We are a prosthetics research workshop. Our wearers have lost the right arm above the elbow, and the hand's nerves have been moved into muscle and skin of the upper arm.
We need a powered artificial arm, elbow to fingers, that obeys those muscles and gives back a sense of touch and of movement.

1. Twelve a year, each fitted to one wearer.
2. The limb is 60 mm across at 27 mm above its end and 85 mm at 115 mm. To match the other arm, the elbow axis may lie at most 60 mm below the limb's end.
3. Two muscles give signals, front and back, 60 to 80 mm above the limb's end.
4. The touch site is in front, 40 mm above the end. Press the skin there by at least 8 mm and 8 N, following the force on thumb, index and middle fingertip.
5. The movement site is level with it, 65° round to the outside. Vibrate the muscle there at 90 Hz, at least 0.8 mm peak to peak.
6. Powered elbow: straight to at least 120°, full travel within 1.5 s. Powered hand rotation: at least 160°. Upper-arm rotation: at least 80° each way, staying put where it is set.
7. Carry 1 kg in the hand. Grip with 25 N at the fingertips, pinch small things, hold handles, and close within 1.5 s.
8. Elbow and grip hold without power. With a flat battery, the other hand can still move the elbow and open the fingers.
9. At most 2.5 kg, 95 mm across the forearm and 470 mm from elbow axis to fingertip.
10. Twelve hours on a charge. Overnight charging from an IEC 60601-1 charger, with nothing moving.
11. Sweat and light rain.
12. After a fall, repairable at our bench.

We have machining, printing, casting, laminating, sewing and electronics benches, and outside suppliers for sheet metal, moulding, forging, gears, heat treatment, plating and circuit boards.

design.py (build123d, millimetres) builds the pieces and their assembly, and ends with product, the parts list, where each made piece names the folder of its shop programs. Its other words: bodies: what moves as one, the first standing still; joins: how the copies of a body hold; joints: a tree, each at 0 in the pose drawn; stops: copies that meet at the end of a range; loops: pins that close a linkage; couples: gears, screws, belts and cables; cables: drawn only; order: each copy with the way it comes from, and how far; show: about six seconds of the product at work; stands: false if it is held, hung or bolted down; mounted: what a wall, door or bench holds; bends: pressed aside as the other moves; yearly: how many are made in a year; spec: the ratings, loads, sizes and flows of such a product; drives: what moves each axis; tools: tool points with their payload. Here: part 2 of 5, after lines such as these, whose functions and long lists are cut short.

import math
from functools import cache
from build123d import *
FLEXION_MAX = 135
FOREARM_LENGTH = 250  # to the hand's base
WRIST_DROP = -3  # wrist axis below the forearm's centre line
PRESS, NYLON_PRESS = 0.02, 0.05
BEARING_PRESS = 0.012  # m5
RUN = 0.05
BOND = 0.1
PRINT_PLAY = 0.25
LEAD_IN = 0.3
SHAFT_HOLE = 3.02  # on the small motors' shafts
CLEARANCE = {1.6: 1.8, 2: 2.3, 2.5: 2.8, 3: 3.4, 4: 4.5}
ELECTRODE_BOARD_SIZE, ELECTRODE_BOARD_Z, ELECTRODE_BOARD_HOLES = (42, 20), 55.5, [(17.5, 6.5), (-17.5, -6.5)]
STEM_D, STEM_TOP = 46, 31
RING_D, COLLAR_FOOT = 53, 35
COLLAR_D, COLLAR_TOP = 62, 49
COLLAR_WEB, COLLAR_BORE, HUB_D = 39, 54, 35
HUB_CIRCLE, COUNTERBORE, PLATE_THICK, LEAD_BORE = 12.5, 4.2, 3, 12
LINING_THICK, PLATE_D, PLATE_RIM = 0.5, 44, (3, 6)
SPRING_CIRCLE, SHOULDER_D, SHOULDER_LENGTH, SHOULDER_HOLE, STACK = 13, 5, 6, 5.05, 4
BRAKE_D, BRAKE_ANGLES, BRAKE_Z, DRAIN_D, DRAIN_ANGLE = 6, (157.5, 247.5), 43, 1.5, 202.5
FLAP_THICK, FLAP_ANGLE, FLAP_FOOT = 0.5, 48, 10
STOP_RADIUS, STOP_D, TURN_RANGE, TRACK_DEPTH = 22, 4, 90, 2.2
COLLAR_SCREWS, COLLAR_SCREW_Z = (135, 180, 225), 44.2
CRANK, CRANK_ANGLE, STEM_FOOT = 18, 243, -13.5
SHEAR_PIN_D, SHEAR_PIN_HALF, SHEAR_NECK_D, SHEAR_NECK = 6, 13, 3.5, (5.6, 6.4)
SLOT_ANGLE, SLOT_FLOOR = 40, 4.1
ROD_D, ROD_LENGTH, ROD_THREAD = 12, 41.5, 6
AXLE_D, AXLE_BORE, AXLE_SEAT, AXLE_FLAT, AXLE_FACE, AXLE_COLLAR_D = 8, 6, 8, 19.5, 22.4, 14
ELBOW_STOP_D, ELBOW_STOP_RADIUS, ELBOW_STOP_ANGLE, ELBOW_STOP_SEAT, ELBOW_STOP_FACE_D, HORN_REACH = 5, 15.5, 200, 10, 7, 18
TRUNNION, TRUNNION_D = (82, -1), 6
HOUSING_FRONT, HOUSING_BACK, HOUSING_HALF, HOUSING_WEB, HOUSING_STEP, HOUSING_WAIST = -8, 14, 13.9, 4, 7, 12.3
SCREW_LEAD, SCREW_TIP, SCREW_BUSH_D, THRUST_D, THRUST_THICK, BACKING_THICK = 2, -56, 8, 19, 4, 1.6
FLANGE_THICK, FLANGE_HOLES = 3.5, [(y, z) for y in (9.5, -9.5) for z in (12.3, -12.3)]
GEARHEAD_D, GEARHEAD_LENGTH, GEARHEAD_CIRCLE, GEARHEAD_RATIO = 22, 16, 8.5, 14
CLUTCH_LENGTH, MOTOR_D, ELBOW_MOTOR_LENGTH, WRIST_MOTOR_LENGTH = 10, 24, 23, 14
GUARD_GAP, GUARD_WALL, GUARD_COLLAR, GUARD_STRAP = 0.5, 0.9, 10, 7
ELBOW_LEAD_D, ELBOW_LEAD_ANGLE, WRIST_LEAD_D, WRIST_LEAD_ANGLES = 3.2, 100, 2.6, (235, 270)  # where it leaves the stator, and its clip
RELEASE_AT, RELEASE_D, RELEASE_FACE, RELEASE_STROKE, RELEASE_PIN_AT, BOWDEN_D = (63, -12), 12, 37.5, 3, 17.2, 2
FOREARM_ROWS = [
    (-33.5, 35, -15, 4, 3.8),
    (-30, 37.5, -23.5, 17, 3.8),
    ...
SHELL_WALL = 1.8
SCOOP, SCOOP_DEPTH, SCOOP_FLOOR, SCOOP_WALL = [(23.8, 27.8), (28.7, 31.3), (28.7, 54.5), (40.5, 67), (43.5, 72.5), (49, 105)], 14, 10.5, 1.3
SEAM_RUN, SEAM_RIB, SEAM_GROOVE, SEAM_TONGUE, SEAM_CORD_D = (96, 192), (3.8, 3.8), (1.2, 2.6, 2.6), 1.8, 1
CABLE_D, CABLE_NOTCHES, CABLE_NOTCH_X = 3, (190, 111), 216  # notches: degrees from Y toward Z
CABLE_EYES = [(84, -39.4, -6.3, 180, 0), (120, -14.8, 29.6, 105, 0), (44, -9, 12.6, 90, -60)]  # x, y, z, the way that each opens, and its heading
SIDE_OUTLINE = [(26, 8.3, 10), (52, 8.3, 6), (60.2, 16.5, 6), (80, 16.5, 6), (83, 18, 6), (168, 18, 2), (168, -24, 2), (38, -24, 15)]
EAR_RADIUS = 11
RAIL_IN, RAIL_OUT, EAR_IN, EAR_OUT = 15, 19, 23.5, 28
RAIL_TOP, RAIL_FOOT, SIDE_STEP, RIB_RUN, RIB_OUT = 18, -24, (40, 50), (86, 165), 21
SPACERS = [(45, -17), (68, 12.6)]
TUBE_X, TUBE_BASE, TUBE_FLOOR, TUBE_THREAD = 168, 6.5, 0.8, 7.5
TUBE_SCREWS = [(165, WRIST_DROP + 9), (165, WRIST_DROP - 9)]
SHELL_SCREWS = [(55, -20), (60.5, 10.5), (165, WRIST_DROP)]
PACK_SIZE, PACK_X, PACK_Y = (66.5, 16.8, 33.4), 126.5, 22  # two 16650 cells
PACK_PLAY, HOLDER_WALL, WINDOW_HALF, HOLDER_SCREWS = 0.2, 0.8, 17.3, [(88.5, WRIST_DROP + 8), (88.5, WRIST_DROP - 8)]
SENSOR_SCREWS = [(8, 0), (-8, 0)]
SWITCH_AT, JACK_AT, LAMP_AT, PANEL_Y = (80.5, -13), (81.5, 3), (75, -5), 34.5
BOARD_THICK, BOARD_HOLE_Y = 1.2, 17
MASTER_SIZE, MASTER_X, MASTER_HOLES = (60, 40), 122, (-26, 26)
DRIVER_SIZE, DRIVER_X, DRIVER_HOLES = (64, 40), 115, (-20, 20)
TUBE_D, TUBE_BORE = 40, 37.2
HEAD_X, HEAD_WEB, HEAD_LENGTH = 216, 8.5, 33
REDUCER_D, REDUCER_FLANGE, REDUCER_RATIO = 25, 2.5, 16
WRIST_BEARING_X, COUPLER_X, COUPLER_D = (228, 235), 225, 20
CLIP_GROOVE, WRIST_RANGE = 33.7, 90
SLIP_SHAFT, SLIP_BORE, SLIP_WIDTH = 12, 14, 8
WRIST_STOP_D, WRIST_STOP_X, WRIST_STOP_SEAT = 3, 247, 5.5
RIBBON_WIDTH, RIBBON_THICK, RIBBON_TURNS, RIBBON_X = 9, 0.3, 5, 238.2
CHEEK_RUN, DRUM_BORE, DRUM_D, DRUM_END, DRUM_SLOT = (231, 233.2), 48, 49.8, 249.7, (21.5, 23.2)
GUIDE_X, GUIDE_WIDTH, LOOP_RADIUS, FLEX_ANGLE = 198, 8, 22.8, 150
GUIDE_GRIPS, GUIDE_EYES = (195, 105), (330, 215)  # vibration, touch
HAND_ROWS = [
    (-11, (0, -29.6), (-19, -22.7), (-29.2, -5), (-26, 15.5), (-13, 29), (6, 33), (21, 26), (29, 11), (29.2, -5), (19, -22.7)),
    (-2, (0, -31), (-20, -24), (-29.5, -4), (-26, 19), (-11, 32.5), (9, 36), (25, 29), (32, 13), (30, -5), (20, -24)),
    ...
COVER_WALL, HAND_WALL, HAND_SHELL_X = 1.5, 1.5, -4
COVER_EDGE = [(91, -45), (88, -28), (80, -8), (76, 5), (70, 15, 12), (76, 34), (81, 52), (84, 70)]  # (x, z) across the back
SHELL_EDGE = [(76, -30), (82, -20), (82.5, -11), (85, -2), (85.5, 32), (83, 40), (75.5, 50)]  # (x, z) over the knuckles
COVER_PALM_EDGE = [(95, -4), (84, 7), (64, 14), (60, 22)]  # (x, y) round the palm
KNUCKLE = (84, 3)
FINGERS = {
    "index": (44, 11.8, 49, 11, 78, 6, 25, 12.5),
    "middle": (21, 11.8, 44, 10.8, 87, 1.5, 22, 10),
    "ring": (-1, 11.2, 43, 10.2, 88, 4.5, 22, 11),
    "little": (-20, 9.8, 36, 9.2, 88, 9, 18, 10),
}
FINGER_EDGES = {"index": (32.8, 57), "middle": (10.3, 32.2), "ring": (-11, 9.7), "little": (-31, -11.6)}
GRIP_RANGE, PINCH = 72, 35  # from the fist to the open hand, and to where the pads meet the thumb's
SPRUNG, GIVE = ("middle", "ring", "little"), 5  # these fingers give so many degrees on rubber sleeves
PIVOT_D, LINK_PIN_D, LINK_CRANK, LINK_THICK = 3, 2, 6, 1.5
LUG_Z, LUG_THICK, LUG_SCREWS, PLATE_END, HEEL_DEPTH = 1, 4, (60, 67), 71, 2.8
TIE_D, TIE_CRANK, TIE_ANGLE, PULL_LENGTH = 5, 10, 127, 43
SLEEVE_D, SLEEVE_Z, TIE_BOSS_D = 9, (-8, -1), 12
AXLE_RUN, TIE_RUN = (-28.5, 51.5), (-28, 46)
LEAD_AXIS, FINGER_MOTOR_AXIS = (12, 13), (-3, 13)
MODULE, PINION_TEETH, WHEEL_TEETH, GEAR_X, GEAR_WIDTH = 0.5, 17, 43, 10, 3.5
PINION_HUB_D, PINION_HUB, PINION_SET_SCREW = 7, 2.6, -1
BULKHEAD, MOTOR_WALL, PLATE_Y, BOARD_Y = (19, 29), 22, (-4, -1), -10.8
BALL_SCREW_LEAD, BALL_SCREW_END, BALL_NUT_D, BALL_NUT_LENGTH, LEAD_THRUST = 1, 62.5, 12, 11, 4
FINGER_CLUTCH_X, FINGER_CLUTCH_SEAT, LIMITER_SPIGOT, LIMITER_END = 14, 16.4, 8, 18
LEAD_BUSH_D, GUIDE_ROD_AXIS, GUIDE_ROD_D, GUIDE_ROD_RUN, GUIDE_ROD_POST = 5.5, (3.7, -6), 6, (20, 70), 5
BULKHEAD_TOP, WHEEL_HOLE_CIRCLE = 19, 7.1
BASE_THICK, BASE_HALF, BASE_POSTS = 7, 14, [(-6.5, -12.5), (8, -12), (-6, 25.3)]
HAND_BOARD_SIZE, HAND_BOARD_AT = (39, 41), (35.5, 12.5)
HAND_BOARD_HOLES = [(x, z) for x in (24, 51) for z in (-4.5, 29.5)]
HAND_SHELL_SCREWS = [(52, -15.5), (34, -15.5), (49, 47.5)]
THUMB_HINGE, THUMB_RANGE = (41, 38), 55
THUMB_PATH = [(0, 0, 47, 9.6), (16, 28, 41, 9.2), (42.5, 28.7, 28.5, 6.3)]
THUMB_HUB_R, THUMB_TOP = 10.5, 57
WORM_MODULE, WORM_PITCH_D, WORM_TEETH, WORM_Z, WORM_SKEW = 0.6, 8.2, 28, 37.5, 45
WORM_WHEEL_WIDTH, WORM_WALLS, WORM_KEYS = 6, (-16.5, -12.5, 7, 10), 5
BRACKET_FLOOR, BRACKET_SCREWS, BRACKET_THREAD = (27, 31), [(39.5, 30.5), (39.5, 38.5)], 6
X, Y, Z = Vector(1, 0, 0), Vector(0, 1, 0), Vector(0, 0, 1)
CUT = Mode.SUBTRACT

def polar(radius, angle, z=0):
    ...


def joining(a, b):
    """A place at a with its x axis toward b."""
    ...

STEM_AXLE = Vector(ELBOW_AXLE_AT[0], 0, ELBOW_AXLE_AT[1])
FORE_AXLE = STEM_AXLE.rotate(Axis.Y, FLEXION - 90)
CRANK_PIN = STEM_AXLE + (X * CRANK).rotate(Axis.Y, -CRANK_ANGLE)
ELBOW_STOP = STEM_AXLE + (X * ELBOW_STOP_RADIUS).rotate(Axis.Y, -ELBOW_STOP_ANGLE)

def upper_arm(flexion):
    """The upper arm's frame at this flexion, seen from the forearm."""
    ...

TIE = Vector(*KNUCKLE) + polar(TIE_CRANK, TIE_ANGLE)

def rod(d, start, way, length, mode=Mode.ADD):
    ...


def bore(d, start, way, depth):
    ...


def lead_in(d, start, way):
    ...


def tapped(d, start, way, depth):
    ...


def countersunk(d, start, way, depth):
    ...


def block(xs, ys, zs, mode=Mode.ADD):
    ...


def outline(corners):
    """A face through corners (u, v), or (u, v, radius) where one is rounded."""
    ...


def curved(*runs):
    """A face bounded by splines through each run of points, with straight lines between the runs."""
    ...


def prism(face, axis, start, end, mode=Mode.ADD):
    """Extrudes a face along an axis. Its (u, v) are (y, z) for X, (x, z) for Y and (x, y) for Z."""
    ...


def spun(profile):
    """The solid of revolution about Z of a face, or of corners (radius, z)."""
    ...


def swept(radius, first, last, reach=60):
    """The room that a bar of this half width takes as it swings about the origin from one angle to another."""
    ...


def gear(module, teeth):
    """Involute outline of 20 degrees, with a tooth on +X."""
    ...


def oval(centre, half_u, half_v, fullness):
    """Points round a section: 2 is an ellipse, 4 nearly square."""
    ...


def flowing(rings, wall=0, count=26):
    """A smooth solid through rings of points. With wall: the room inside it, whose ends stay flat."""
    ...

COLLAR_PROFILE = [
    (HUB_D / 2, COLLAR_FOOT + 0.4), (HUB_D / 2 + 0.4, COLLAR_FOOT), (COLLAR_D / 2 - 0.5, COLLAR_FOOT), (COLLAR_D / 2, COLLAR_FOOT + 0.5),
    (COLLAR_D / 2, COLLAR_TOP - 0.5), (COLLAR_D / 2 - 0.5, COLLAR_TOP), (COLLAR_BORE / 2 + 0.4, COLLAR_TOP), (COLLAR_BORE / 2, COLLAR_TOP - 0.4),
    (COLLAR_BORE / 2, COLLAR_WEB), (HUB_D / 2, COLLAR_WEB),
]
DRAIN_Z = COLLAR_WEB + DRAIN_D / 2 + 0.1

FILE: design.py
def make_collar():
    with BuildPart() as collar:
        add(spun(COLLAR_PROFILE))
        with BuildSketch(Plane.XY.offset(COLLAR_FOOT)):  # track of the stop pin
            with BuildLine() as track:
                CenterArc((0, 0), STOP_RADIUS, 180 - TURN_RANGE + 0.5, 2 * TURN_RANGE - 1)
            SlotArc(track.line.edge(), STOP_D + 0.4)
        extrude(amount=TRACK_DEPTH, mode=CUT)
        for angle in COLLAR_SCREWS:
            countersunk(3, polar(COLLAR_D / 2 - 0.2, angle, COLLAR_SCREW_Z), polar(-1, angle), 6)
        for angle in BRAKE_ANGLES:
            bore(BRAKE_D, polar(COLLAR_D / 2, angle, BRAKE_Z), polar(-1, angle), 5)
        bore(DRAIN_D, polar(COLLAR_D / 2, DRAIN_ANGLE, DRAIN_Z), polar(-1, DRAIN_ANGLE), 5)  # lets sweat out
    return collar.part


HUB_TOP, PLATE_FOOT = COLLAR_WEB - 0.3, COLLAR_WEB + LINING_THICK
TURNTABLE_PROFILE = [
    (LEAD_BORE / 2, STEM_TOP - 2), (7.6, STEM_TOP - 2), (8 - RUN / 2, STEM_TOP - 1.6), (8 - RUN / 2, STEM_TOP), (RING_D / 2 - 0.4, STEM_TOP), (RING_D / 2, STEM_TOP + 0.4),
    (RING_D / 2, COLLAR_FOOT - 0.4), (RING_D / 2 - 0.4, COLLAR_FOOT), ((HUB_D - 0.08) / 2, COLLAR_FOOT), ((HUB_D - 0.08) / 2, HUB_TOP - 0.4), (HUB_D / 2 - 0.44, HUB_TOP), (LEAD_BORE / 2, HUB_TOP),
]


def make_turntable_ring():
    with BuildPart() as ring:
        add(spun(TURNTABLE_PROFILE))
        with PolarLocations(HUB_CIRCLE, 4, 45):
            bore(CLEARANCE[4], (0, 0, STEM_TOP), Z, 9)
            bore(7.5, (0, 0, HUB_TOP), -Z, COUNTERBORE)
        with PolarLocations(SPRING_CIRCLE, 4):
            bore(4, (0, 0, STEM_TOP), Z, 9)
        bore(STOP_D - PRESS, (-STOP_RADIUS, 0, STEM_TOP), Z, 5)
    return ring.part


PLATE_PROFILE = [
    (LEAD_BORE / 2, 0), (PLATE_D / 2 - 0.4, 0), (PLATE_D / 2, 0.4), (PLATE_D / 2, PLATE_RIM[1] - 0.4), (PLATE_D / 2 - 0.4, PLATE_RIM[1]),
    (PLATE_D / 2 - PLATE_RIM[0], PLATE_RIM[1]), (PLATE_D / 2 - PLATE_RIM[0], PLATE_THICK), (LEAD_BORE / 2, PLATE_THICK),
]


def make_pressure_plate():
    # Four shoulder screws, driven home on the ring, key it and set four stacks of disc springs: 0.6 of travel and 620 N, of which 0.1 of wear costs a seventh.
    # Its lining and the greased face under the collar slip at 3 N m, which the limb can take; two brake screws on its rim raise that to 8, from outside.
    # Arm and payload ask 2.4 N m at a lean of 25 degrees, and 5.6 with the upper arm held level
    with BuildPart() as plate:
        add(spun(PLATE_PROFILE))
        with PolarLocations(SPRING_CIRCLE, 4):
            bore(SHOULDER_HOLE, (0, 0, 0), Z, PLATE_THICK)
    return plate.part


STEM_PROFILE = [
    (0, STEM_FOOT), (STEM_D / 2, STEM_FOOT, STEM_D / 2 - 0.5), (STEM_D / 2, STEM_TOP - 0.4), (STEM_D / 2 - 0.4, STEM_TOP), (8.4, STEM_TOP), (8, STEM_TOP - 0.4),
    (8, STEM_TOP - 2.5), (LEAD_BORE / 2, STEM_TOP - 2.5), (LEAD_BORE / 2, STEM_AXLE.Z), (0, STEM_AXLE.Z - 0.3 * LEAD_BORE),
]
STEM_SLOT = ROD_D + 0.8


def make_elbow_stem():
    with BuildPart() as stem:
        add(Rot(0, 0, 180) * spun(STEM_PROFILE))
        with Locations(Rot(0, -SLOT_ANGLE, 0)):  # slot for the push rod
            block((-40, 50), (-STEM_SLOT / 2, STEM_SLOT / 2), (-40, SLOT_FLOOR), CUT)
        for side in (1, -1):
            bore(16, STEM_AXLE + Y * side * AXLE_FLAT, Y * side, 5)
            lead_in(AXLE_D, STEM_AXLE + Y * side * AXLE_FLAT, -Y * side)
            bore(ELBOW_STOP_FACE_D, ELBOW_STOP + Y * side * AXLE_FLAT, Y * side, 5)  # spot face for the stop pin's hole
            lead_in(ELBOW_STOP_D - PRESS, ELBOW_STOP + Y * side * AXLE_FLAT, -Y * side)
            bore(10, CRANK_PIN + Y * side * (SHEAR_PIN_HALF - 2), Y * side, 12)
        bore(AXLE_D, STEM_AXLE - Y * AXLE_FLAT, Y, 2 * AXLE_FLAT)
        bore(ELBOW_STOP_D - PRESS, ELBOW_STOP - Y * STEM_D, Y, 2 * STEM_D)  # one hole, so that both stop pins meet their horns at once
        bore(SHEAR_PIN_D, CRANK_PIN - Y * 20, Y, 40)
        lead_in(SHEAR_PIN_D, CRANK_PIN + Y * (SHEAR_PIN_HALF - 2), -Y)
        with PolarLocations(HUB_CIRCLE, 4, 45):
            tapped(4, (0, 0, STEM_TOP), -Z, 8)
    return stem.part


def make_slot_flap():
    # Glued on by its top edge; the push rod lifts it as the elbow closes
    with BuildPart() as flap:
        section = outline([(STEM_D / 2, FLAP_FOOT), (STEM_D / 2 + FLAP_THICK, FLAP_FOOT), (STEM_D / 2 + FLAP_THICK, STEM_TOP - 0.5), (STEM_D / 2, STEM_TOP - 0.5)])
        add(Rot(0, 0, -FLAP_ANGLE / 2) * Solid.revolve(Plane.XZ * section, FLAP_ANGLE, Axis.Z))
    return flap.part


AXLE_LENGTH, AXLE_COLLAR = EAR_OUT - AXLE_SEAT, (AXLE_FLAT - AXLE_SEAT, AXLE_FACE - AXLE_SEAT)
AXLE_PROFILE = [
    (AXLE_BORE / 2, 0), (3.7, 0), ((AXLE_D + 0.03) / 2, 0.6), ((AXLE_D + 0.03) / 2, AXLE_COLLAR[0]), *((AXLE_COLLAR_D / 2, z) for z in AXLE_COLLAR), ((AXLE_D - 0.03) / 2, AXLE_COLLAR[1]),
    ((AXLE_D - 0.03) / 2, AXLE_LENGTH - 0.3), (3.7, AXLE_LENGTH), (AXLE_BORE / 2, AXLE_LENGTH),
]


def make_elbow_axle():
    # Hollow: one passes the electrode lead with its plug, the other carries the sensor's magnet
    with BuildPart() as axle:
        add(spun(AXLE_PROFILE))
    return axle.part


SHEAR_PIN_PROFILE = [
    (0, 2 - SHEAR_PIN_HALF), (2.5, 2 - SHEAR_PIN_HALF), ((SHEAR_PIN_D - 0.04) / 2, 2.5 - SHEAR_PIN_HALF),
    *((d / 2, side * z) for side in (-1, 1) for d, z in ((SHEAR_PIN_D - 0.04, SHEAR_NECK[0]), (SHEAR_NECK_D, SHEAR_NECK[0]), (SHEAR_NECK_D, SHEAR_NECK[1]), (SHEAR_PIN_D - 0.04, SHEAR_NECK[1]))[::side]),
    ((SHEAR_PIN_D + 0.03) / 2, SHEAR_NECK[1] + 0.5), ((SHEAR_PIN_D + 0.03) / 2, SHEAR_PIN_HALF - 2), (4.5, SHEAR_PIN_HALF - 2), (4.5, SHEAR_PIN_HALF - 0.8), (4.2, SHEAR_PIN_HALF - 0.5), (0, SHEAR_PIN_HALF - 0.5),
]


def make_shear_pin():
    # Its two necks shear at 4.5 kN in a fall, either way: under the roller screw's 5 kN and its thrust bearings' 15. The drive gives 1 kN at most
    with BuildPart() as pin:
        add(spun(SHEAR_PIN_PROFILE))
    return pin.part


ROD_PROFILE = [(0, -ROD_D / 2), (ROD_D / 2, -ROD_D / 2, 4), (ROD_D / 2, ROD_LENGTH), (5, ROD_LENGTH), (5, ROD_LENGTH - ROD_THREAD), (4.5, ROD_LENGTH - ROD_THREAD), (4.5, ROD_LENGTH - 8.5), (3.75, ROD_LENGTH - 8.95), (3.75, 7.5), (0, 5.25)]


def make_push_rod():
    # The roller screw's nut screws into its M10 x 1 mouth
    with BuildPart() as tube:
        add(spun(ROD_PROFILE))
        bore(SHEAR_PIN_D, -X * ROD_D, X, 2 * ROD_D)
    return tube.part


def make_drive_housing():
    # A thrust bearing on each face of its web takes the screw's push and its pull. It swings on two trunnions
    with BuildPart() as housing:
        prism(outline([(y * HOUSING_HALF, z * 15.2, 2) for y, z in ((1, 1), (-1, 1), (-1, -1), (1, -1))]), X, HOUSING_FRONT, HOUSING_BACK)
        for side in (1, -1):  # it passes between the cells' trays
            block((HOUSING_STEP, HOUSING_BACK), (side * HOUSING_WAIST, side * HOUSING_HALF), (-16, 16), CUT)
        for end, way in ((HOUSING_FRONT, X), (HOUSING_BACK, -X)):
            bore(THRUST_D + 0.4, X * end, way, abs(end) - HOUSING_WEB)
            lead_in(THRUST_D + 0.4, X * end, way)
        bore(SCREW_BUSH_D, X * HOUSING_FRONT, X, 20)
        lead_in(SCREW_BUSH_D, X * HOUSING_WEB, -X)
        bore(TRUNNION_D - PRESS, Y * HOUSING_HALF, -Y, 2 * HOUSING_HALF)
        for side in (1, -1):
            lead_in(TRUNNION_D - PRESS, Y * side * HOUSING_HALF, -Y * side)
        for y, z in FLANGE_HOLES:
            tapped(2.5, (HOUSING_BACK, y, z), -X, 6)
    return housing.part


def flange_outline(radius=18.5):
    return Face(Wire.make_circle(radius)).intersect(outline([(12, 15.2), (-12, 15.2), (-12, -15.2), (12, -15.2)])).face()


def make_motor_flange():
    # Joins clutch and gear motor to the elbow's housing or the wrist's head
    with BuildPart() as flange:
        prism(flange_outline(), Z, 0, FLANGE_THICK)
        bore(10, (0, 0, 0), Z, FLANGE_THICK)
        lead_in(10, (0, 0, 0), Z)
        with PolarLocations(GEARHEAD_CIRCLE, 3, 90):
            countersunk(2, (0, 0, FLANGE_THICK), -Z, FLANGE_THICK)
        with Locations(*FLANGE_HOLES):
            bore(CLEARANCE[2.5], (0, 0, 0), Z, FLANGE_THICK)
    return flange.part


GEARHEAD_BACK = -CLUTCH_LENGTH - GEARHEAD_LENGTH
GUARD_COLLAR_R, GUARD_R = HOUSING_WAIST, MOTOR_D / 2 + GUARD_GAP + GUARD_WALL
ELBOW_CLIP = polar(GUARD_COLLAR_R + ELBOW_LEAD_D / 2, ELBOW_LEAD_ANGLE, GEARHEAD_BACK + GUARD_COLLAR - 2)
WRIST_CLIP = polar(GUARD_R + WRIST_LEAD_D / 2, WRIST_LEAD_ANGLES[1], GEARHEAD_BACK - WRIST_MOTOR_LENGTH + 2)


def rotor_guard(length, slot_angle, clip, lead_d):
    """A collar on the gearhead and a sleeve over the bell, with a slot that passes the motor's lead and a clip that holds it."""
    seat, back = (GEARHEAD_D + BOND) / 2, GEARHEAD_BACK
    add(spun([(seat, back + GUARD_COLLAR), (seat, back + 0.6), (GUARD_R - GUARD_WALL, back - 0.6), (GUARD_R - GUARD_WALL, back - length), (GUARD_R, back - length),
              (GUARD_R, back + 0.5), (GUARD_COLLAR_R, back + 2), (GUARD_COLLAR_R, back + GUARD_COLLAR)]))
    with Locations(Rot(0, 0, slot_angle)):
        block((0, 20), (-2.5, 2.5), (back - length, back + 2.5), CUT)
    with Locations(joining(clip, 2 * clip) * Pos(0, 0, -2)):
        block((-lead_d / 2 - 0.6, lead_d / 2 + 0.4), (-lead_d / 2 - 0.9, lead_d / 2 + 0.9), (0, 4))
        bore(lead_d - 0.1, (0, 0, 0), Z, 4)
        block((0, lead_d), (-0.35 * lead_d, 0.35 * lead_d), (0, 4), CUT)


def make_elbow_guard():
    # The lead runs forward, away from the bell. The cells' trays cover the bell's sides
    with BuildPart() as guard:
        rotor_guard(ELBOW_MOTOR_LENGTH, ELBOW_LEAD_ANGLE, ELBOW_CLIP, ELBOW_LEAD_D)
        for side in (1, -1):
            block((side * GUARD_STRAP, side * 20), (-20, 20), (GEARHEAD_BACK - ELBOW_MOTOR_LENGTH, GEARHEAD_BACK + 2), CUT)
    return guard.part


def make_wrist_guard():
    # The lead runs back along its outside
    with BuildPart() as guard:
        rotor_guard(WRIST_MOTOR_LENGTH, WRIST_LEAD_ANGLES[0], WRIST_CLIP, WRIST_LEAD_D)
    return guard.part


# ---------------------------------------------------------------- Forearm and wrist


BUSH_SEATS = [(AXLE_D + 2, (FORE_AXLE.X, EAR_IN, FORE_AXLE.Z)), (TRUNNION_D + 2, (TRUNNION[0], RAIL_IN, TRUNNION[1]))]
SENSOR_SPOTS = [(FORE_AXLE.X + x, FORE_AXLE.Z + z) for x, z in SENSOR_SCREWS]
STOP_TRACK = (ELBOW_STOP_ANGLE + 90 - FLEXION_MAX, ELBOW_STOP_ANGLE + 90)
TRAY_HALF = PACK_SIZE[0] / 2 + PACK_PLAY + HOLDER_WALL


def board_screws():
    """Where the boards' screws enter a frame side: x, z and their direction. They run through into the cells' window."""
    return [(MASTER_X + x, RAIL_TOP, -Z) for x in MASTER_HOLES] + [(DRIVER_X + x, RAIL_FOOT, Z) for x in DRIVER_HOLES]


def by_axle(along, angle, aside=0):
    """(x, z) of a point so far from the elbow's axle, and aside of that line."""
    p = polar(along, angle) + polar(aside, angle + 90)
    return FORE_AXLE.X + p.X, FORE_AXLE.Z + p.Y


def side_outline():
    """The ear has two horns, which the stem's stop pin meets on the straight arm and at full flexion."""
    pin, (bent, straight) = ELBOW_STOP_D / 2, STOP_TRACK
    corner = lambda first, last: (*by_axle(EAR_RADIUS / math.cos(math.radians(last - first) / 2), (first + last) / 2), EAR_RADIUS - 1)
    middle = (bent + straight) / 2
    ear = [(*by_axle(HORN_REACH + 1, straight, pin), 1), (*by_axle(EAR_RADIUS, straight, pin), 2.1), corner(middle, straight), corner(bent, middle), (*by_axle(EAR_RADIUS, bent, -pin), 2.1),
           (*by_axle(HORN_REACH, bent, -pin), 0.5), (*by_axle(HORN_REACH - 1, bent, -pin - 5), 2), (*by_axle(EAR_RADIUS + 2, 70), 12)]
    return outline(SIDE_OUTLINE + ear)


@cache
def frame_side():
    window = TRAY_HALF + PRINT_PLAY
    with BuildPart() as side:
        prism(side_outline(), Y, RAIL_IN, EAR_OUT)
        block((-30, SIDE_STEP[0]), (0, EAR_IN), (-40, 40), CUT)
        block((SIDE_STEP[1], 200), (RAIL_OUT, 40), (-40, 40), CUT)
        for edge, way in ((RAIL_TOP, 1), (RAIL_FOOT, -1)):  # ribs along the window
            block(RIB_RUN, (RAIL_OUT, RIB_OUT), (edge, WRIST_DROP + way * WINDOW_HALF))
        prism(outline([(PACK_X + x * window, WRIST_DROP + z * WINDOW_HALF, 2.1) for x, z in ((1, 1), (-1, 1), (-1, -1), (1, -1))]), Y, 0, 40, CUT)
        for d, mouth in BUSH_SEATS:
            bore(d, mouth, Y, 10)
            lead_in(d, mouth, Y)
        for x, z in SPACERS + TUBE_SCREWS + SHELL_SCREWS:
            bore(CLEARANCE[3], (x, 0, z), Y, 40)
        bore(6, (SPACERS[0][0], RAIL_OUT, SPACERS[0][1]), Y, 20)
        for x, z in SENSOR_SPOTS + HOLDER_SCREWS:
            bore(2, (x, 0, z), Y, 40)
        for x, z, way in board_screws():
            bore(2, (x, BOARD_HOLE_Y, z), way, 6)
    return side.part


def make_inner_side():
    # The frame's side toward the body. The elbow's release screws into it
    with BuildPart() as side:
        add(frame_side())
        bore(6, (RELEASE_AT[0], 0, RELEASE_AT[1]), Y, 40)
    return side.part


def make_outer_side():
    return mirror(frame_side(), Plane.XZ)


SPACER_PROFILE = [(1.5, -RAIL_IN), (3.2, -RAIL_IN), (3.5, 0.3 - RAIL_IN), (3.5, RAIL_IN - 0.3), (3.2, RAIL_IN), (1.5, RAIL_IN),
                  (1.5, RAIL_IN - 8), (1.25, RAIL_IN - 8), (1.25, 8 - RAIL_IN), (1.5, 8 - RAIL_IN)]


def make_frame_spacer():
    with BuildPart() as spacer:
        add(spun(SPACER_PROFILE))
    return spacer.part


def pack_section(spare):
    _, thick, height = PACK_SIZE
    with BuildSketch(mode=Mode.PRIVATE) as section:
        SlotOverall(height + 2 * spare, thick + 2 * spare, rotation=90)
    return section.face()


def make_cell_holder():
    # A tray that lines the frame's window and keeps the pack from the motor. The pack is taped in
    tab, reach = HOLDER_SCREWS[0][0] - PACK_X, HOLDER_SCREWS[0][1] - WRIST_DROP
    with BuildPart() as holder:
        prism(Pos(PACK_Y, 0) * pack_section(BOND + HOLDER_WALL), X, -TRAY_HALF, TRAY_HALF)
        prism(outline([(x * TRAY_HALF, z * (WINDOW_HALF - 0.2), 2) for x, z in ((1, 1), (-1, 1), (-1, -1), (1, -1))]), Y, 0, RAIL_OUT + 1.2, Mode.INTERSECT)
        block((HOLDER_WALL - TRAY_HALF + 1.5, TRAY_HALF - HOLDER_WALL - 1.5), (RAIL_OUT - 0.5, 30), (-20, 20), CUT)
        block((tab - 2.5, 0.5 - TRAY_HALF), (RAIL_OUT, RAIL_OUT + 1.2), (-reach - 3, reach + 3))
        for side in (1, -1):  # two lips bear on the frame at its far end
            block((TRAY_HALF - 0.5, TRAY_HALF + 1.2), (RAIL_OUT, RAIL_OUT + 1.2), (side * 4, side * 13))
            bore(CLEARANCE[2], (tab, 0, side * reach), Y, 30)
        prism(Pos(PACK_Y, 0) * pack_section(BOND), X, HOLDER_WALL - TRAY_HALF, TRAY_HALF - HOLDER_WALL, CUT)
    return holder.part


def upper_arm_room(wall):
    """Cuts what stem, ring and collar take as the elbow turns, and the scoop; with wall, so much more."""
    gap, straight = 1 + wall, upper_arm(0)
    foot = (straight * Pos(0, 0, STEM_FOOT + STEM_D / 2)).position
    reach = STEM_D / 2 + gap
    prism(outline([(-60, foot.Z - reach), (foot.X + reach + 0.5, foot.Z - reach, reach - 0.5), (foot.X + reach + 0.5, 60), (-60, 60)]), Y, -reach, reach, CUT)
    for d, height, front in ((RING_D, STEM_TOP, 35), (COLLAR_D, COLLAR_FOOT, 55)):
        sector = outline([(-60, foot.Z), (FORE_AXLE.X, foot.Z), by_axle(80, front), (-60, 80)])
        hub = Pos(FORE_AXLE.X, FORE_AXLE.Z) * Face(Wire.make_circle(height - STEM_AXLE.Z - gap))
        prism(sector.cut(hub).face(), Y, -d / 2 - gap - 0.1, d / 2 + gap + 0.1, CUT)
    add(straight * spun([(0, STEM_TOP - gap - 3), (reach - 0.4, STEM_TOP - gap - 3), (COLLAR_D / 2 + gap, COLLAR_FOOT - gap - 0.4), (COLLAR_D / 2 + gap, 60), (0, 60)]), mode=CUT)
    profile = [(r + wall, h - wall * lean) for (r, h), lean in zip(SCOOP, (1, 0.5, 0.4, 0.6, 0.3, 0))]
    scoop = upper_arm(FLEXION_MAX) * Pos(SCOOP_DEPTH, 0, 0) * Rot(0, 0, 180) * spun([(0, profile[0][1]), *profile, (0, profile[-1][1])])
    add(scoop.split(Plane.XY.offset(SCOOP_FLOOR - wall)), mode=CUT)


@cache
def forearm_skin():
    rings = [oval(Vector(x, 0, (low + high) / 2), Y * half, Z * (high - low) / 2, n) for x, half, low, high, n in FOREARM_ROWS]
    with BuildPart() as room:
        add(flowing(rings, SHELL_WALL, 32))
        block((-60, FOREARM_ROWS[0][0] + SHELL_WALL), (-50, 50), (-50, 50), CUT)
        upper_arm_room(SCOOP_WALL)
    with BuildPart() as skin:
        add(flowing(rings, 0, 32))
        upper_arm_room(0)
        add(room.part, mode=CUT)
        block((0, 41), (-8, 8), (-12.5, 14), CUT)  # way for the push rod
        reach = HORN_REACH + 1.8  # way for the frame and the stop pins
        way = [(34, 8.9), (26.5, 8.9), (*by_axle(EAR_RADIUS + 3, 68), 10), by_axle(reach + 1, STOP_TRACK[0] - 28),
               *((*by_axle(reach / math.cos(math.radians(22.5)), a), reach - 2) for a in (165, 210, 255)), by_axle(reach + 1.5, 285), (34, -23)]
        prism(outline(way), Y, -EAR_OUT - 1, EAR_OUT + 1, CUT)
        for angle in CABLE_NOTCHES:
            with Locations(Pos(0, 0, WRIST_DROP) * Rot(angle, 0, 0)):
                prism(outline([(CABLE_NOTCH_X, -1.8, 1.7), (250, -1.8), (250, 1.8), (CABLE_NOTCH_X, 1.8, 1.7)]), Y, 20, 40, CUT)
    return skin.part, flowing(rings, SHELL_WALL / 2, 32)


def seam_line(depth, spare=0):
    """(x, z) along the forearm's top seam, at this depth under the skin, and so much further at each end."""
    crest = Edge.make_spline([Vector(x, high) for x, _, _, high, _ in FOREARM_ROWS if x > 0])
    at = lambda x: min((crest @ (k / 400) for k in range(401)), key=lambda p: abs(p.X - x)).Y
    start, end = SEAM_RUN[0] - spare, SEAM_RUN[1] + spare
    return [(x, at(x) - depth) for x in (start + (end - start) * k / 6 for k in range(7))]


def seam_band(upper, lower, start, end, spare=0, mode=Mode.ADD):
    prism(curved(seam_line(upper, spare), seam_line(lower, spare)[::-1]), Y, start, end, mode)


def forearm_shell(side):
    skin, within = forearm_skin()
    with BuildPart() as bosses:
        for x, z in SHELL_SCREWS:
            rod(8, (x, side * RAIL_OUT, z), Y * side, 25)
        add(within, mode=Mode.INTERSECT)
        bore(TUBE_D + 1, (TUBE_X - 0.4, 0, WRIST_DROP), X, 10)
    with BuildPart() as shell:
        add(skin)
        block((-50, 260), (side * 0.05, side * 50), (-50, 50), Mode.INTERSECT)
        add(bosses.part)
        seam_band(SHELL_WALL / 2, SEAM_RIB[1], side * 0.05, side * (SEAM_RIB[0] if side > 0 else SHELL_WALL))
    return shell.part


def make_outer_shell():
    # Over cells and boards its tongue presses a rubber cord into the other half's groove; the bottom seam stays open and drains
    with BuildPart() as shell:
        add(forearm_shell(-1))
        seam_band(SEAM_GROOVE[0] + 0.2, SEAM_GROOVE[1] - 0.2, -0.5, SEAM_TONGUE, -1.5)
        for x, z in SHELL_SCREWS:
            bore(4, (x, -RAIL_OUT, z), -Y, 5.5)
        for x, y, z, angle, heading in CABLE_EYES:  # the grey cables snap into these and slide in them
            with Locations(Pos(x, y, z) * Rot(0, 0, heading) * Rot(angle, 0, 0)):
                rod(CABLE_D + 2.6, -X * 2, X, 4)
                bore(CABLE_D + 0.6, -X * 2, X, 4)
                block((-2, 2), (0, 4), (-1.1, 1.1), CUT)
    return shell.part


def make_inner_shell():
    with BuildPart() as shell:
        add(forearm_shell(1))
        seam_band(*SEAM_GROOVE[:2], 0, SEAM_GROOVE[2], -1, CUT)
        for x, z in SHELL_SCREWS:
            bore(CLEARANCE[3], (x, RAIL_OUT, z), Y, 3)
            bore(6, (x, RAIL_OUT + 2.5, z), Y, 25)
        prism(outline([(SWITCH_AT[0] - 9, SWITCH_AT[1] - 7, 3), (SWITCH_AT[0] + 9, SWITCH_AT[1] - 7, 3), (SWITCH_AT[0] + 9, JACK_AT[1] + 7, 3), (SWITCH_AT[0] - 9, JACK_AT[1] + 7, 3)]), Y, PANEL_Y - 1.6, PANEL_Y + 1)
        prism(outline([(SWITCH_AT[0] - 8, SWITCH_AT[1] - 6, 2), (SWITCH_AT[0] + 8, SWITCH_AT[1] - 6, 2), (SWITCH_AT[0] + 8, JACK_AT[1] + 6, 2), (SWITCH_AT[0] - 8, JACK_AT[1] + 6, 2)]), Y, PANEL_Y, 45, CUT)
        block((SWITCH_AT[0] - 6.85, SWITCH_AT[0] + 6.85), (25, 45), (SWITCH_AT[1] - 4.25, SWITCH_AT[1] + 4.25), CUT)
        for d, (x, z) in ((8.2, JACK_AT), (3 + BOND, LAMP_AT), (RELEASE_D + 0.6, RELEASE_AT)):
            bore(d, (x, 25, z), Y, 20)
    return shell.part


TUBE_LENGTH = HEAD_X + HEAD_WEB - TUBE_X
TUBE_PROFILE = [
    (0, -TUBE_BASE), (TUBE_D / 2 - 0.4, -TUBE_BASE), (TUBE_D / 2, 0.4 - TUBE_BASE), (TUBE_D / 2, TUBE_LENGTH), (TUBE_BORE / 2 + 0.4, TUBE_LENGTH),
    (TUBE_BORE / 2, TUBE_LENGTH - 0.4), (TUBE_BORE / 2, TUBE_FLOOR), (0, TUBE_FLOOR),
]


def make_wrist_tube():
    # Its base is the frame's end plate
    with BuildPart() as tube:
        add(Rot(0, 0, 45) * spun(TUBE_PROFILE))
        for side in (1, -1):
            block((side * RAIL_IN, side * 30), (-30, 30), (-TUBE_BASE, 0), CUT)
            for x, z in TUBE_SCREWS:
                tapped(3, (side * RAIL_IN, z - WRIST_DROP, x - TUBE_X), -X * side, TUBE_THREAD)
        bore(CLEARANCE[3], (-RAIL_IN, 0, SHELL_SCREWS[2][0] - TUBE_X), X, 2 * RAIL_IN)
        with BuildSketch(Plane.XY.offset(-TUBE_BASE)):  # the motor's plug passes here
            with Locations((0, -14)):
                SlotOverall(18, 5)
        extrude(amount=TUBE_BASE + TUBE_FLOOR, mode=CUT)
        with PolarLocations(0, 4):
            bore(CLEARANCE[3], (TUBE_D / 2, 0, TUBE_LENGTH - HEAD_WEB / 2), -X, 3)
    return tube.part


BEARING_SEAT, STOP_FLOOR = WRIST_BEARING_X[0] - HEAD_X, WRIST_STOP_X - HEAD_X - WRIST_STOP_D / 2 - 0.5
HEAD_PROFILE = [
    (REDUCER_D / 2 + 0.05, 0.4), (REDUCER_D / 2 + 0.45, 0), (TUBE_BORE / 2 - 0.5, 0), ((TUBE_BORE - RUN) / 2, 0.5), ((TUBE_BORE - RUN) / 2, HEAD_WEB), (TUBE_D / 2, HEAD_WEB),
    (TUBE_D / 2, HEAD_LENGTH - 0.5), (TUBE_D / 2 - 0.5, HEAD_LENGTH), (16.4, HEAD_LENGTH), (16, HEAD_LENGTH - 0.4), (16, BEARING_SEAT + 15.3), (CLIP_GROOVE / 2, BEARING_SEAT + 15.3),
    (CLIP_GROOVE / 2, BEARING_SEAT + 14), (16, BEARING_SEAT + 14), (16, BEARING_SEAT), (14.6, BEARING_SEAT), (14.6, HEAD_WEB), (REDUCER_D / 2 + 0.05, HEAD_WEB),
]


def make_wrist_head():
    # Holds the reducer and the two bearings
    with BuildPart() as head:
        add(Rot(0, 0, 20) * spun(HEAD_PROFILE))
        with Locations(*FLANGE_HOLES):
            tapped(2.5, (0, 0, 0), Z, 5)
        with PolarLocations(0, 4):
            bore(3, (TUBE_D / 2, 0, HEAD_WEB / 2), -X, 9)
        block((-30, 30), (-WRIST_STOP_D / 2, 30), (STOP_FLOOR, HEAD_LENGTH), CUT)  # the stop pin runs over this half of the rim
    return head.part


def make_cable_guide():
    # A collar on the wrist tube. It grips both grey cables, holds their elastic cords, and the flat cable runs in its gap
    seat = TUBE_D / 2 + BOND
    with BuildPart() as guide:
        add(spun([(seat, 0), (seat + 1.6, 0), (seat + 1.6, GUIDE_WIDTH), (seat, GUIDE_WIDTH)]))
        with Locations(*(Rot(0, 0, angle) for angle in GUIDE_GRIPS)):
            block((seat + 0.5, LOOP_RADIUS + 2.2), (-3.2, 3.2), (0, GUIDE_WIDTH))
            bore(CABLE_D - 0.2, (LOOP_RADIUS, 0, 0), Z, GUIDE_WIDTH)
            block((LOOP_RADIUS, LOOP_RADIUS + 3), (-1, 1), (0, GUIDE_WIDTH), CUT)
        with Locations(*(Rot(0, 0, angle) for angle in GUIDE_EYES)):
            block((seat + 0.5, LOOP_RADIUS + 2.2), (-1.5, 1.5), (0, GUIDE_WIDTH))
            bore(1.6, (LOOP_RADIUS, -2, GUIDE_WIDTH - 2.5), Y, 4)
        with Locations(Rot(0, 0, FLEX_ANGLE)):
            block((0, seat + 1.8), (-5.2, 5.2), (0, GUIDE_WIDTH), CUT)
    return guide.part


def make_ribbon_cheek():
    # It pinches the flat cable on the wrist head, and is the back wall of its coil
    seat = TUBE_D / 2 + BOND / 2
    with BuildPart() as cheek:
        add(spun([(seat, CHEEK_RUN[0]), (DRUM_D / 2, CHEEK_RUN[0]), (DRUM_D / 2, CHEEK_RUN[1]), (seat, CHEEK_RUN[1])]))
        gap = Plane.XZ * outline([(15, CHEEK_RUN[0]), (TUBE_D / 2 + RIBBON_THICK, CHEEK_RUN[0]), (TUBE_D / 2 + RIBBON_THICK, CHEEK_RUN[1]), (15, CHEEK_RUN[1])])
        add(Rot(0, 0, FLEX_ANGLE - 14) * Solid.revolve(gap, 28, Axis.Z), mode=CUT)
    return cheek.part


DRUM_WEB, WEDGE_HALF = RIBBON_X + RIBBON_WIDTH / 2 + 0.4, RIBBON_WIDTH / 2 + 0.2


def make_ribbon_drum():
    # The stop pin turns it with the hand. Five turns of flat cable lie loose in it, and wind in and out like a clock's spring:
    # 210 degrees from the head to its wall, never bent tighter than the head
    hub, start = TUBE_D / 2 + 0.3, CHEEK_RUN[1] + 0.3
    with BuildPart() as drum:
        add(spun([(DRUM_BORE / 2, start), (DRUM_D / 2, start), (DRUM_D / 2, DRUM_WEB + 1.2), (hub + 2.5, DRUM_WEB + 1.2), (hub + 2.5, DRUM_END), (hub, DRUM_END), (hub, DRUM_WEB), (DRUM_BORE / 2, DRUM_WEB)]))
        with Locations(Rot(0, 0, 180)):
            prism(outline([(hub + 0.5, -6), (DRUM_D / 2 - 0.9, -6), (DRUM_D / 2, 0), (DRUM_D / 2 - 0.9, 6), (hub + 0.5, 6)]), Z, DRUM_WEB + 0.5, DRUM_END)
            block(DRUM_SLOT, (-WEDGE_HALF, WEDGE_HALF), (DRUM_WEB, DRUM_END), CUT)
        bore(WRIST_STOP_D + 0.1, Z * WRIST_STOP_X, Y, DRUM_D)
    return drum.part


def make_ribbon_wedge():
    # It clamps the flat cable's outer end in the drum, so that no pull reaches the plug
    floor, roof = DRUM_SLOT[0], DRUM_SLOT[1] - RIBBON_THICK + 0.05
    half = WEDGE_HALF + NYLON_PRESS / 2
    with BuildPart() as wedge:
        prism(outline([(floor, DRUM_WEB + 0.5), (roof - 0.5, DRUM_WEB + 0.5), (roof, DRUM_WEB + 3), (roof, DRUM_END), (floor, DRUM_END)]), Y, -half, half)
    return wedge.part


COUPLER_SEAT, COUPLER_FACE = WRIST_BEARING_X[0] - COUPLER_X, FOREARM_LENGTH - COUPLER_X
JOURNAL = (COUPLER_D + BEARING_PRESS) / 2
COUPLER_PROFILE = [
    (0, SLIP_WIDTH + 0.5), (SLIP_BORE / 2, SLIP_WIDTH + 0.5), (SLIP_BORE / 2, LEAD_IN), (SLIP_BORE / 2 + LEAD_IN, 0),
    (9.5, 0), (JOURNAL, 0.5), (JOURNAL, COUPLER_SEAT - 1.3), (9.5, COUPLER_SEAT - 1.3), (9.5, COUPLER_SEAT), (JOURNAL, COUPLER_SEAT), (JOURNAL, COUPLER_SEAT + 14), (11.8, COUPLER_SEAT + 14),
    (11.8, COUPLER_FACE), ((COUPLER_D - RUN) / 2, COUPLER_FACE), ((COUPLER_D - RUN) / 2, COUPLER_FACE + BASE_THICK - 0.6), (9.4, COUPLER_FACE + BASE_THICK),
    (5, COUPLER_FACE + BASE_THICK), (5, 14), (0, 11),
]
COUPLER_SCREWS = (Y, -Z)


def make_wrist_coupler():
    # A tolerance ring in its bore drives it and slips under a knock. The hand goes on its nose with two radial screws
    with BuildPart() as coupler:
        add(Rot(0, 0, 135) * spun(COUPLER_PROFILE))
        bore(WRIST_STOP_D - PRESS, (0, 12, WRIST_STOP_X - COUPLER_X), -Y, 9)
        for way in (X, -Y):
            bore(3, way * 11 + Z * (COUPLER_FACE + BASE_THICK / 2), -way, 8)
    return coupler.part


def bare_board(size, holes):
    with BuildPart() as board:
        with BuildSketch():
            RectangleRounded(*size, 1.5)
            with Locations(*holes):
                Circle(1.1, mode=CUT)
        extrude(amount=BOARD_THICK)
    return board.part


MASTER_BOARD_HOLES = [(x, y) for x in MASTER_HOLES for y in (BOARD_HOLE_Y, -BOARD_HOLE_Y)]
DRIVER_BOARD_HOLES = [(x, y) for x in DRIVER_HOLES for y in (BOARD_HOLE_Y, -BOARD_HOLE_Y)]
HAND_BOARD_SPOTS = [(x - HAND_BOARD_AT[0], z - HAND_BOARD_AT[1]) for x, z in HAND_BOARD_HOLES]

def make_master_board():
    return bare_board(MASTER_SIZE, MASTER_BOARD_HOLES)


def make_driver_board():
    return bare_board(DRIVER_SIZE, DRIVER_BOARD_HOLES)


def make_electrode_board():
    return bare_board(ELECTRODE_BOARD_SIZE, [(x, -y) for x, y in ELECTRODE_BOARD_HOLES])


def make_hand_board():
    return bare_board(HAND_BOARD_SIZE, HAND_BOARD_SPOTS)


# ---------------------------------------------------------------- Hand


@cache
def hand_body(depth):
    """The hand's shape at this depth under the cover's outside."""
    rings = []
    for x, *points in HAND_ROWS:
        p = [Vector(x, y, z) for y, z in points]
        between = [(p[k] + p[(k + 1) % 10]) * 0.5625 - (p[k - 1] + p[(k + 2) % 10]) * 0.0625 for k in range(10)]
        ring = [q for pair in zip(p, between) for q in pair]
        rings.append(ring[-3:] + ring[:-3])
    return flowing(rings, depth)


def thumb_room(gap):
    """Cuts the opening in which the thumb swings."""
    heading = math.degrees(math.atan2(THUMB_PATH[1][1], THUMB_PATH[1][0]))
    with Locations(THUMB_HINGE):
        prism(swept(THUMB_HUB_R + gap, heading, heading + THUMB_RANGE), Z, WORM_Z - WORM_WHEEL_WIDTH / 2 - gap - 1, THUMB_TOP + gap, CUT)


def cover_openings():
    """Trims the cover over the knuckles, the front of the palm and the thumb."""
    _, radius, _, _, flexion, *_ = FINGERS["index"]
    prism(outline(COVER_EDGE + [(120, COVER_EDGE[-1][1]), (120, COVER_EDGE[0][1])]), Y, -40, 60, CUT)
    prism(outline(COVER_PALM_EDGE + [(COVER_PALM_EDGE[-1][0], 70), (121, 70), (121, COVER_PALM_EDGE[0][1])]), Z, -40, 52, CUT)
    with Locations(KNUCKLE):
        prism(swept(radius + 0.9, flexion - GRIP_RANGE, flexion + 12), Z, FINGER_EDGES["index"][0], 56.6, CUT)
    thumb_room(0.7)


def make_hand_cover():
    with BuildPart() as cover:
        add(hand_body(0))
        add(hand_body(COVER_WALL), mode=CUT)
        cover_openings()
    return cover.part


@cache
def hand_shell():
    outside = COVER_WALL + 0.03
    with BuildPart() as bosses:
        for x, z in HAND_SHELL_SCREWS:
            rod(8, (x, PLATE_Y[0], z), -Y, 30)
            rod(7, (x, PLATE_Y[1], z), Y, 8 if z > 0 else 30)
        rod(5, (GUIDE_ROD_RUN[1] - GUIDE_ROD_POST / 2, GUIDE_ROD_AXIS[0] + GUIDE_ROD_POST + 0.1, GUIDE_ROD_AXIS[1]), Y, 30)  # the palm bears on the guide rod's post
        x, z = HAND_SHELL_SCREWS[2]
        block((x - 1.5, x + 1.5), (KNUCKLE[1] + 0.1, 7), (z + 2.5, 70))
        add(hand_body(outside + HAND_WALL / 2), mode=Mode.INTERSECT)
    with BuildPart() as shell:
        add(hand_body(outside))
        add(hand_body(outside + HAND_WALL), mode=CUT)
        block((HAND_SHELL_X, HAND_ROWS[-1][0] - 0.5), (-70, 70), (-70, 70), Mode.INTERSECT)
        for finger, (_, radius, _, _, flexion, *_) in FINGERS.items():
            low, high = FINGER_EDGES[finger]
            with Locations(KNUCKLE):
                prism(swept(radius + 0.8, flexion - GRIP_RANGE, flexion + 12), Z, max(low - 0.4, -30.3), min(high + 0.4, 56.3), CUT)
        with BuildSketch(Plane.XY.offset(TIE_RUN[0] - 0.5)):  # way of the tie rod's bosses
            with BuildLine() as track:
                CenterArc(KNUCKLE, TIE_CRANK, TIE_ANGLE - GRIP_RANGE - GIVE, GRIP_RANGE + 2 * GIVE)
            SlotArc(track.line.edge(), TIE_BOSS_D + 1)
        extrude(amount=TIE_RUN[1] - TIE_RUN[0], mode=CUT)
        prism(outline(SHELL_EDGE + [(100, SHELL_EDGE[-1][1]), (100, SHELL_EDGE[0][1])]), Y, -30, -5.5, CUT)
        thumb_room(0.5)
        bore(PIVOT_D + 0.6, (*KNUCKLE, -40), Z, 20)
        for way in COUPLER_SCREWS:
            bore(7, X * BASE_THICK / 2 + way * 20, way, 25)
    return shell.part, bosses.part


def make_back_shell():
    shell, bosses = hand_shell()
    with BuildPart() as back:
        add(shell)
        block((-20, 100), (-70, KNUCKLE[1] - 0.05), (-70, 70), Mode.INTERSECT)
        add([b for b in bosses.solids() if b.center().Y < PLATE_Y[0]])
        for x, z in HAND_SHELL_SCREWS:
            bore(CLEARANCE[3], (x, PLATE_Y[0], z), -Y, 3)
            bore(6, (x, PLATE_Y[0] - 2.5, z), -Y, 30)
    return back.part


def make_palm_shell():
    shell, bosses = hand_shell()
    with BuildPart() as palm:
        add(shell)
        block((-20, 100), (KNUCKLE[1] + 0.05, 70), (-70, 70), Mode.INTERSECT)
        add([b for b in bosses.solids() if b.center().Y > PLATE_Y[1]])
        for x, z in HAND_SHELL_SCREWS:
            bore(4, (x, PLATE_Y[1], z), Y, 5.5)
        bore(8.6, (*THUMB_HINGE, THUMB_TOP), Z, 12)
        bore(TIE_D + 0.6, TIE - Z * 40, Z, 20)
        block((THUMB_HINGE[0] - 5, THUMB_HINGE[0] + 7), (25, THUMB_HINGE[1] + 7), (BRACKET_FLOOR[0] - 0.4, BRACKET_FLOOR[1] + 0.4), CUT)
    return palm.part


BASE_OUTLINE = [(-BASE_HALF, -17, 5), (BASE_HALF, -17, 5), (BASE_HALF, 13, 8), (1, 17, 5), (-1.5, 29.8, 4), (-10.3, 29.8, 4), (-10.3, 13, 5), (-BASE_HALF, 8, 5)]
BULKHEAD_OUTLINE = [(-9.8, -16.5), (12, -16.5), (12, 2), (BULKHEAD_TOP, 2), (BULKHEAD_TOP, 24), (4, 24), (4, 33), (-9.8, 33)]
PLATE_OUTLINE = [(31, -20.5, 3), (PLATE_END, -20.5, 1), (PLATE_END, 51.5, 2), (44, 51.5, 4), (25, 33), (25, -16.5)]


def make_hand_base():
    # Takes the wrist coupler and bridges the spur gears
    with BuildPart() as base:
        prism(outline(BASE_OUTLINE), X, 0, BASE_THICK)
        for y, z in BASE_POSTS:
            rod(6.6, (BASE_THICK, y, z), X, BULKHEAD[0] - BASE_THICK)
            bore(CLEARANCE[3], (0, y, z), X, BULKHEAD[0])
            bore(6, (0, y, z), X, 4)
        bore(COUPLER_D, (0, 0, 0), X, BASE_THICK)
        lead_in(COUPLER_D, (0, 0, 0), X)
        for way in COUPLER_SCREWS:
            bore(CLEARANCE[3], X * BASE_THICK / 2 + way * 8, way, 12)
            bore(6, X * BASE_THICK / 2 + way * BASE_HALF, way, 6)
    return base.part


def lug_screws():
    return [(x, finger[0] + LUG_Z + LUG_THICK / 2) for finger in FINGERS.values() for x in LUG_SCREWS]


def make_palm_frame():
    # A bulkhead for motor, screw and guide rod, a post for that rod's far end, and a plate for the knuckles
    (motor_y, motor_z), (guide_y, guide_z), end = FINGER_MOTOR_AXIS, GUIDE_ROD_AXIS, GUIDE_ROD_RUN[1]
    with BuildPart() as frame:
        prism(outline(BULKHEAD_OUTLINE), X, *BULKHEAD)
        prism(outline(PLATE_OUTLINE), Y, *PLATE_Y)
        block((end - GUIDE_ROD_POST, end), (PLATE_Y[1], guide_y + GUIDE_ROD_POST), (guide_z - GUIDE_ROD_POST, guide_z + GUIDE_ROD_POST))
        bore(GUIDE_ROD_D, (end, *GUIDE_ROD_AXIS), -X, end)
        lead_in(GUIDE_ROD_D, (end, *GUIDE_ROD_AXIS), -X)
        for x, z in HAND_BOARD_HOLES:
            rod(5, (x, PLATE_Y[0], z), -Y, PLATE_Y[0] - BOARD_Y)
            tapped(2, (x, BOARD_Y, z), Y, 5)
        bay = [(MOTOR_WALL, 9.5, 2.1), (MOTOR_WALL + 4.6, 9.5, 2.1), (MOTOR_WALL + 4.6, 7.3), (80, 7.3)]
        prism(outline([(x, motor_z + side * z, *r) for side in (1, -1) for x, z, *r in bay[::side]]), Y, -12, motor_y + 7.4, CUT)
        prism(outline([(54.5, 27, 2.1), (68, 27, 2.1), (68, 44, 2.1), (52.8, 44, 2.1), (52.8, 34.5, 2.1), (54.5, 32.5, 2.1)]), Y, *PLATE_Y, CUT)  # window for the thumb's motor and the sensors' plugs
        bore(6, (BULKHEAD[0], motor_y, motor_z), X, 4)
        for side in (1, -1):
            bore(CLEARANCE[1.6], (BULKHEAD[0], motor_y, motor_z + side * 5.5), X, 4)
        bore(9.2, (BULKHEAD[0], *LEAD_AXIS), X, LIMITER_END + LEAD_THRUST - BULKHEAD[0])
        bore(9.2, (BULKHEAD[1], *LEAD_AXIS), -X, LEAD_THRUST)
        bore(LEAD_BUSH_D, (BULKHEAD[0], *LEAD_AXIS), X, 10)
        for y, z in BASE_POSTS:
            tapped(3, (BULKHEAD[0], y, z), X, 6)
        for d, holes in ((2, lug_screws()), (3, BRACKET_SCREWS + HAND_SHELL_SCREWS)):
            for x, z in holes:
                bore(CLEARANCE[d], (x, PLATE_Y[0], z), Y, PLATE_Y[1] - PLATE_Y[0])
    return frame.part


def gear_blank(hole, teeth):
    tip = MODULE * (teeth + 2) / 2
    return [(hole / 2, 0), (tip, 0), (tip, GEAR_WIDTH), (hole / 2 + LEAD_IN, GEAR_WIDTH), (hole / 2, GEAR_WIDTH - LEAD_IN)]


WHEEL_BLANK = gear_blank(LIMITER_SPIGOT - PRESS, WHEEL_TEETH)
PINION_BLANK = [(SHAFT_HOLE / 2, -PINION_HUB), (PINION_HUB_D / 2, -PINION_HUB), (PINION_HUB_D / 2, 0), *gear_blank(SHAFT_HOLE, PINION_TEETH)[1:]]


def make_spur_wheel():
    # Pressed on the torque limiter
    with BuildPart() as wheel:
        prism(gear(MODULE, WHEEL_TEETH), Z, 0, GEAR_WIDTH)
        bore(LIMITER_SPIGOT - PRESS, (0, 0, 0), Z, GEAR_WIDTH)
        lead_in(LIMITER_SPIGOT - PRESS, Z * GEAR_WIDTH, -Z)
        with PolarLocations(WHEEL_HOLE_CIRCLE, 9):
            bore(3, (0, 0, 0), Z, GEAR_WIDTH)
    return wheel.part


def make_pinion():
    # It slides on after the motor's screws, which it covers, and a set screw holds it on the flat of the clutch's shaft
    with BuildPart() as pinion:
        prism(gear(MODULE, PINION_TEETH), Z, 0, GEAR_WIDTH)
        rod(PINION_HUB_D, (0, 0, 0), -Z, PINION_HUB)
        bore(SHAFT_HOLE, -Z * PINION_HUB, Z, PINION_HUB + GEAR_WIDTH)
        lead_in(SHAFT_HOLE, Z * GEAR_WIDTH, -Z)
        bore(1.6, Z * PINION_SET_SCREW, -X, PINION_HUB_D)
    return pinion.part


CARRIAGE_EYE = Vector(*GUIDE_ROD_AXIS) - Vector(*LEAD_AXIS)
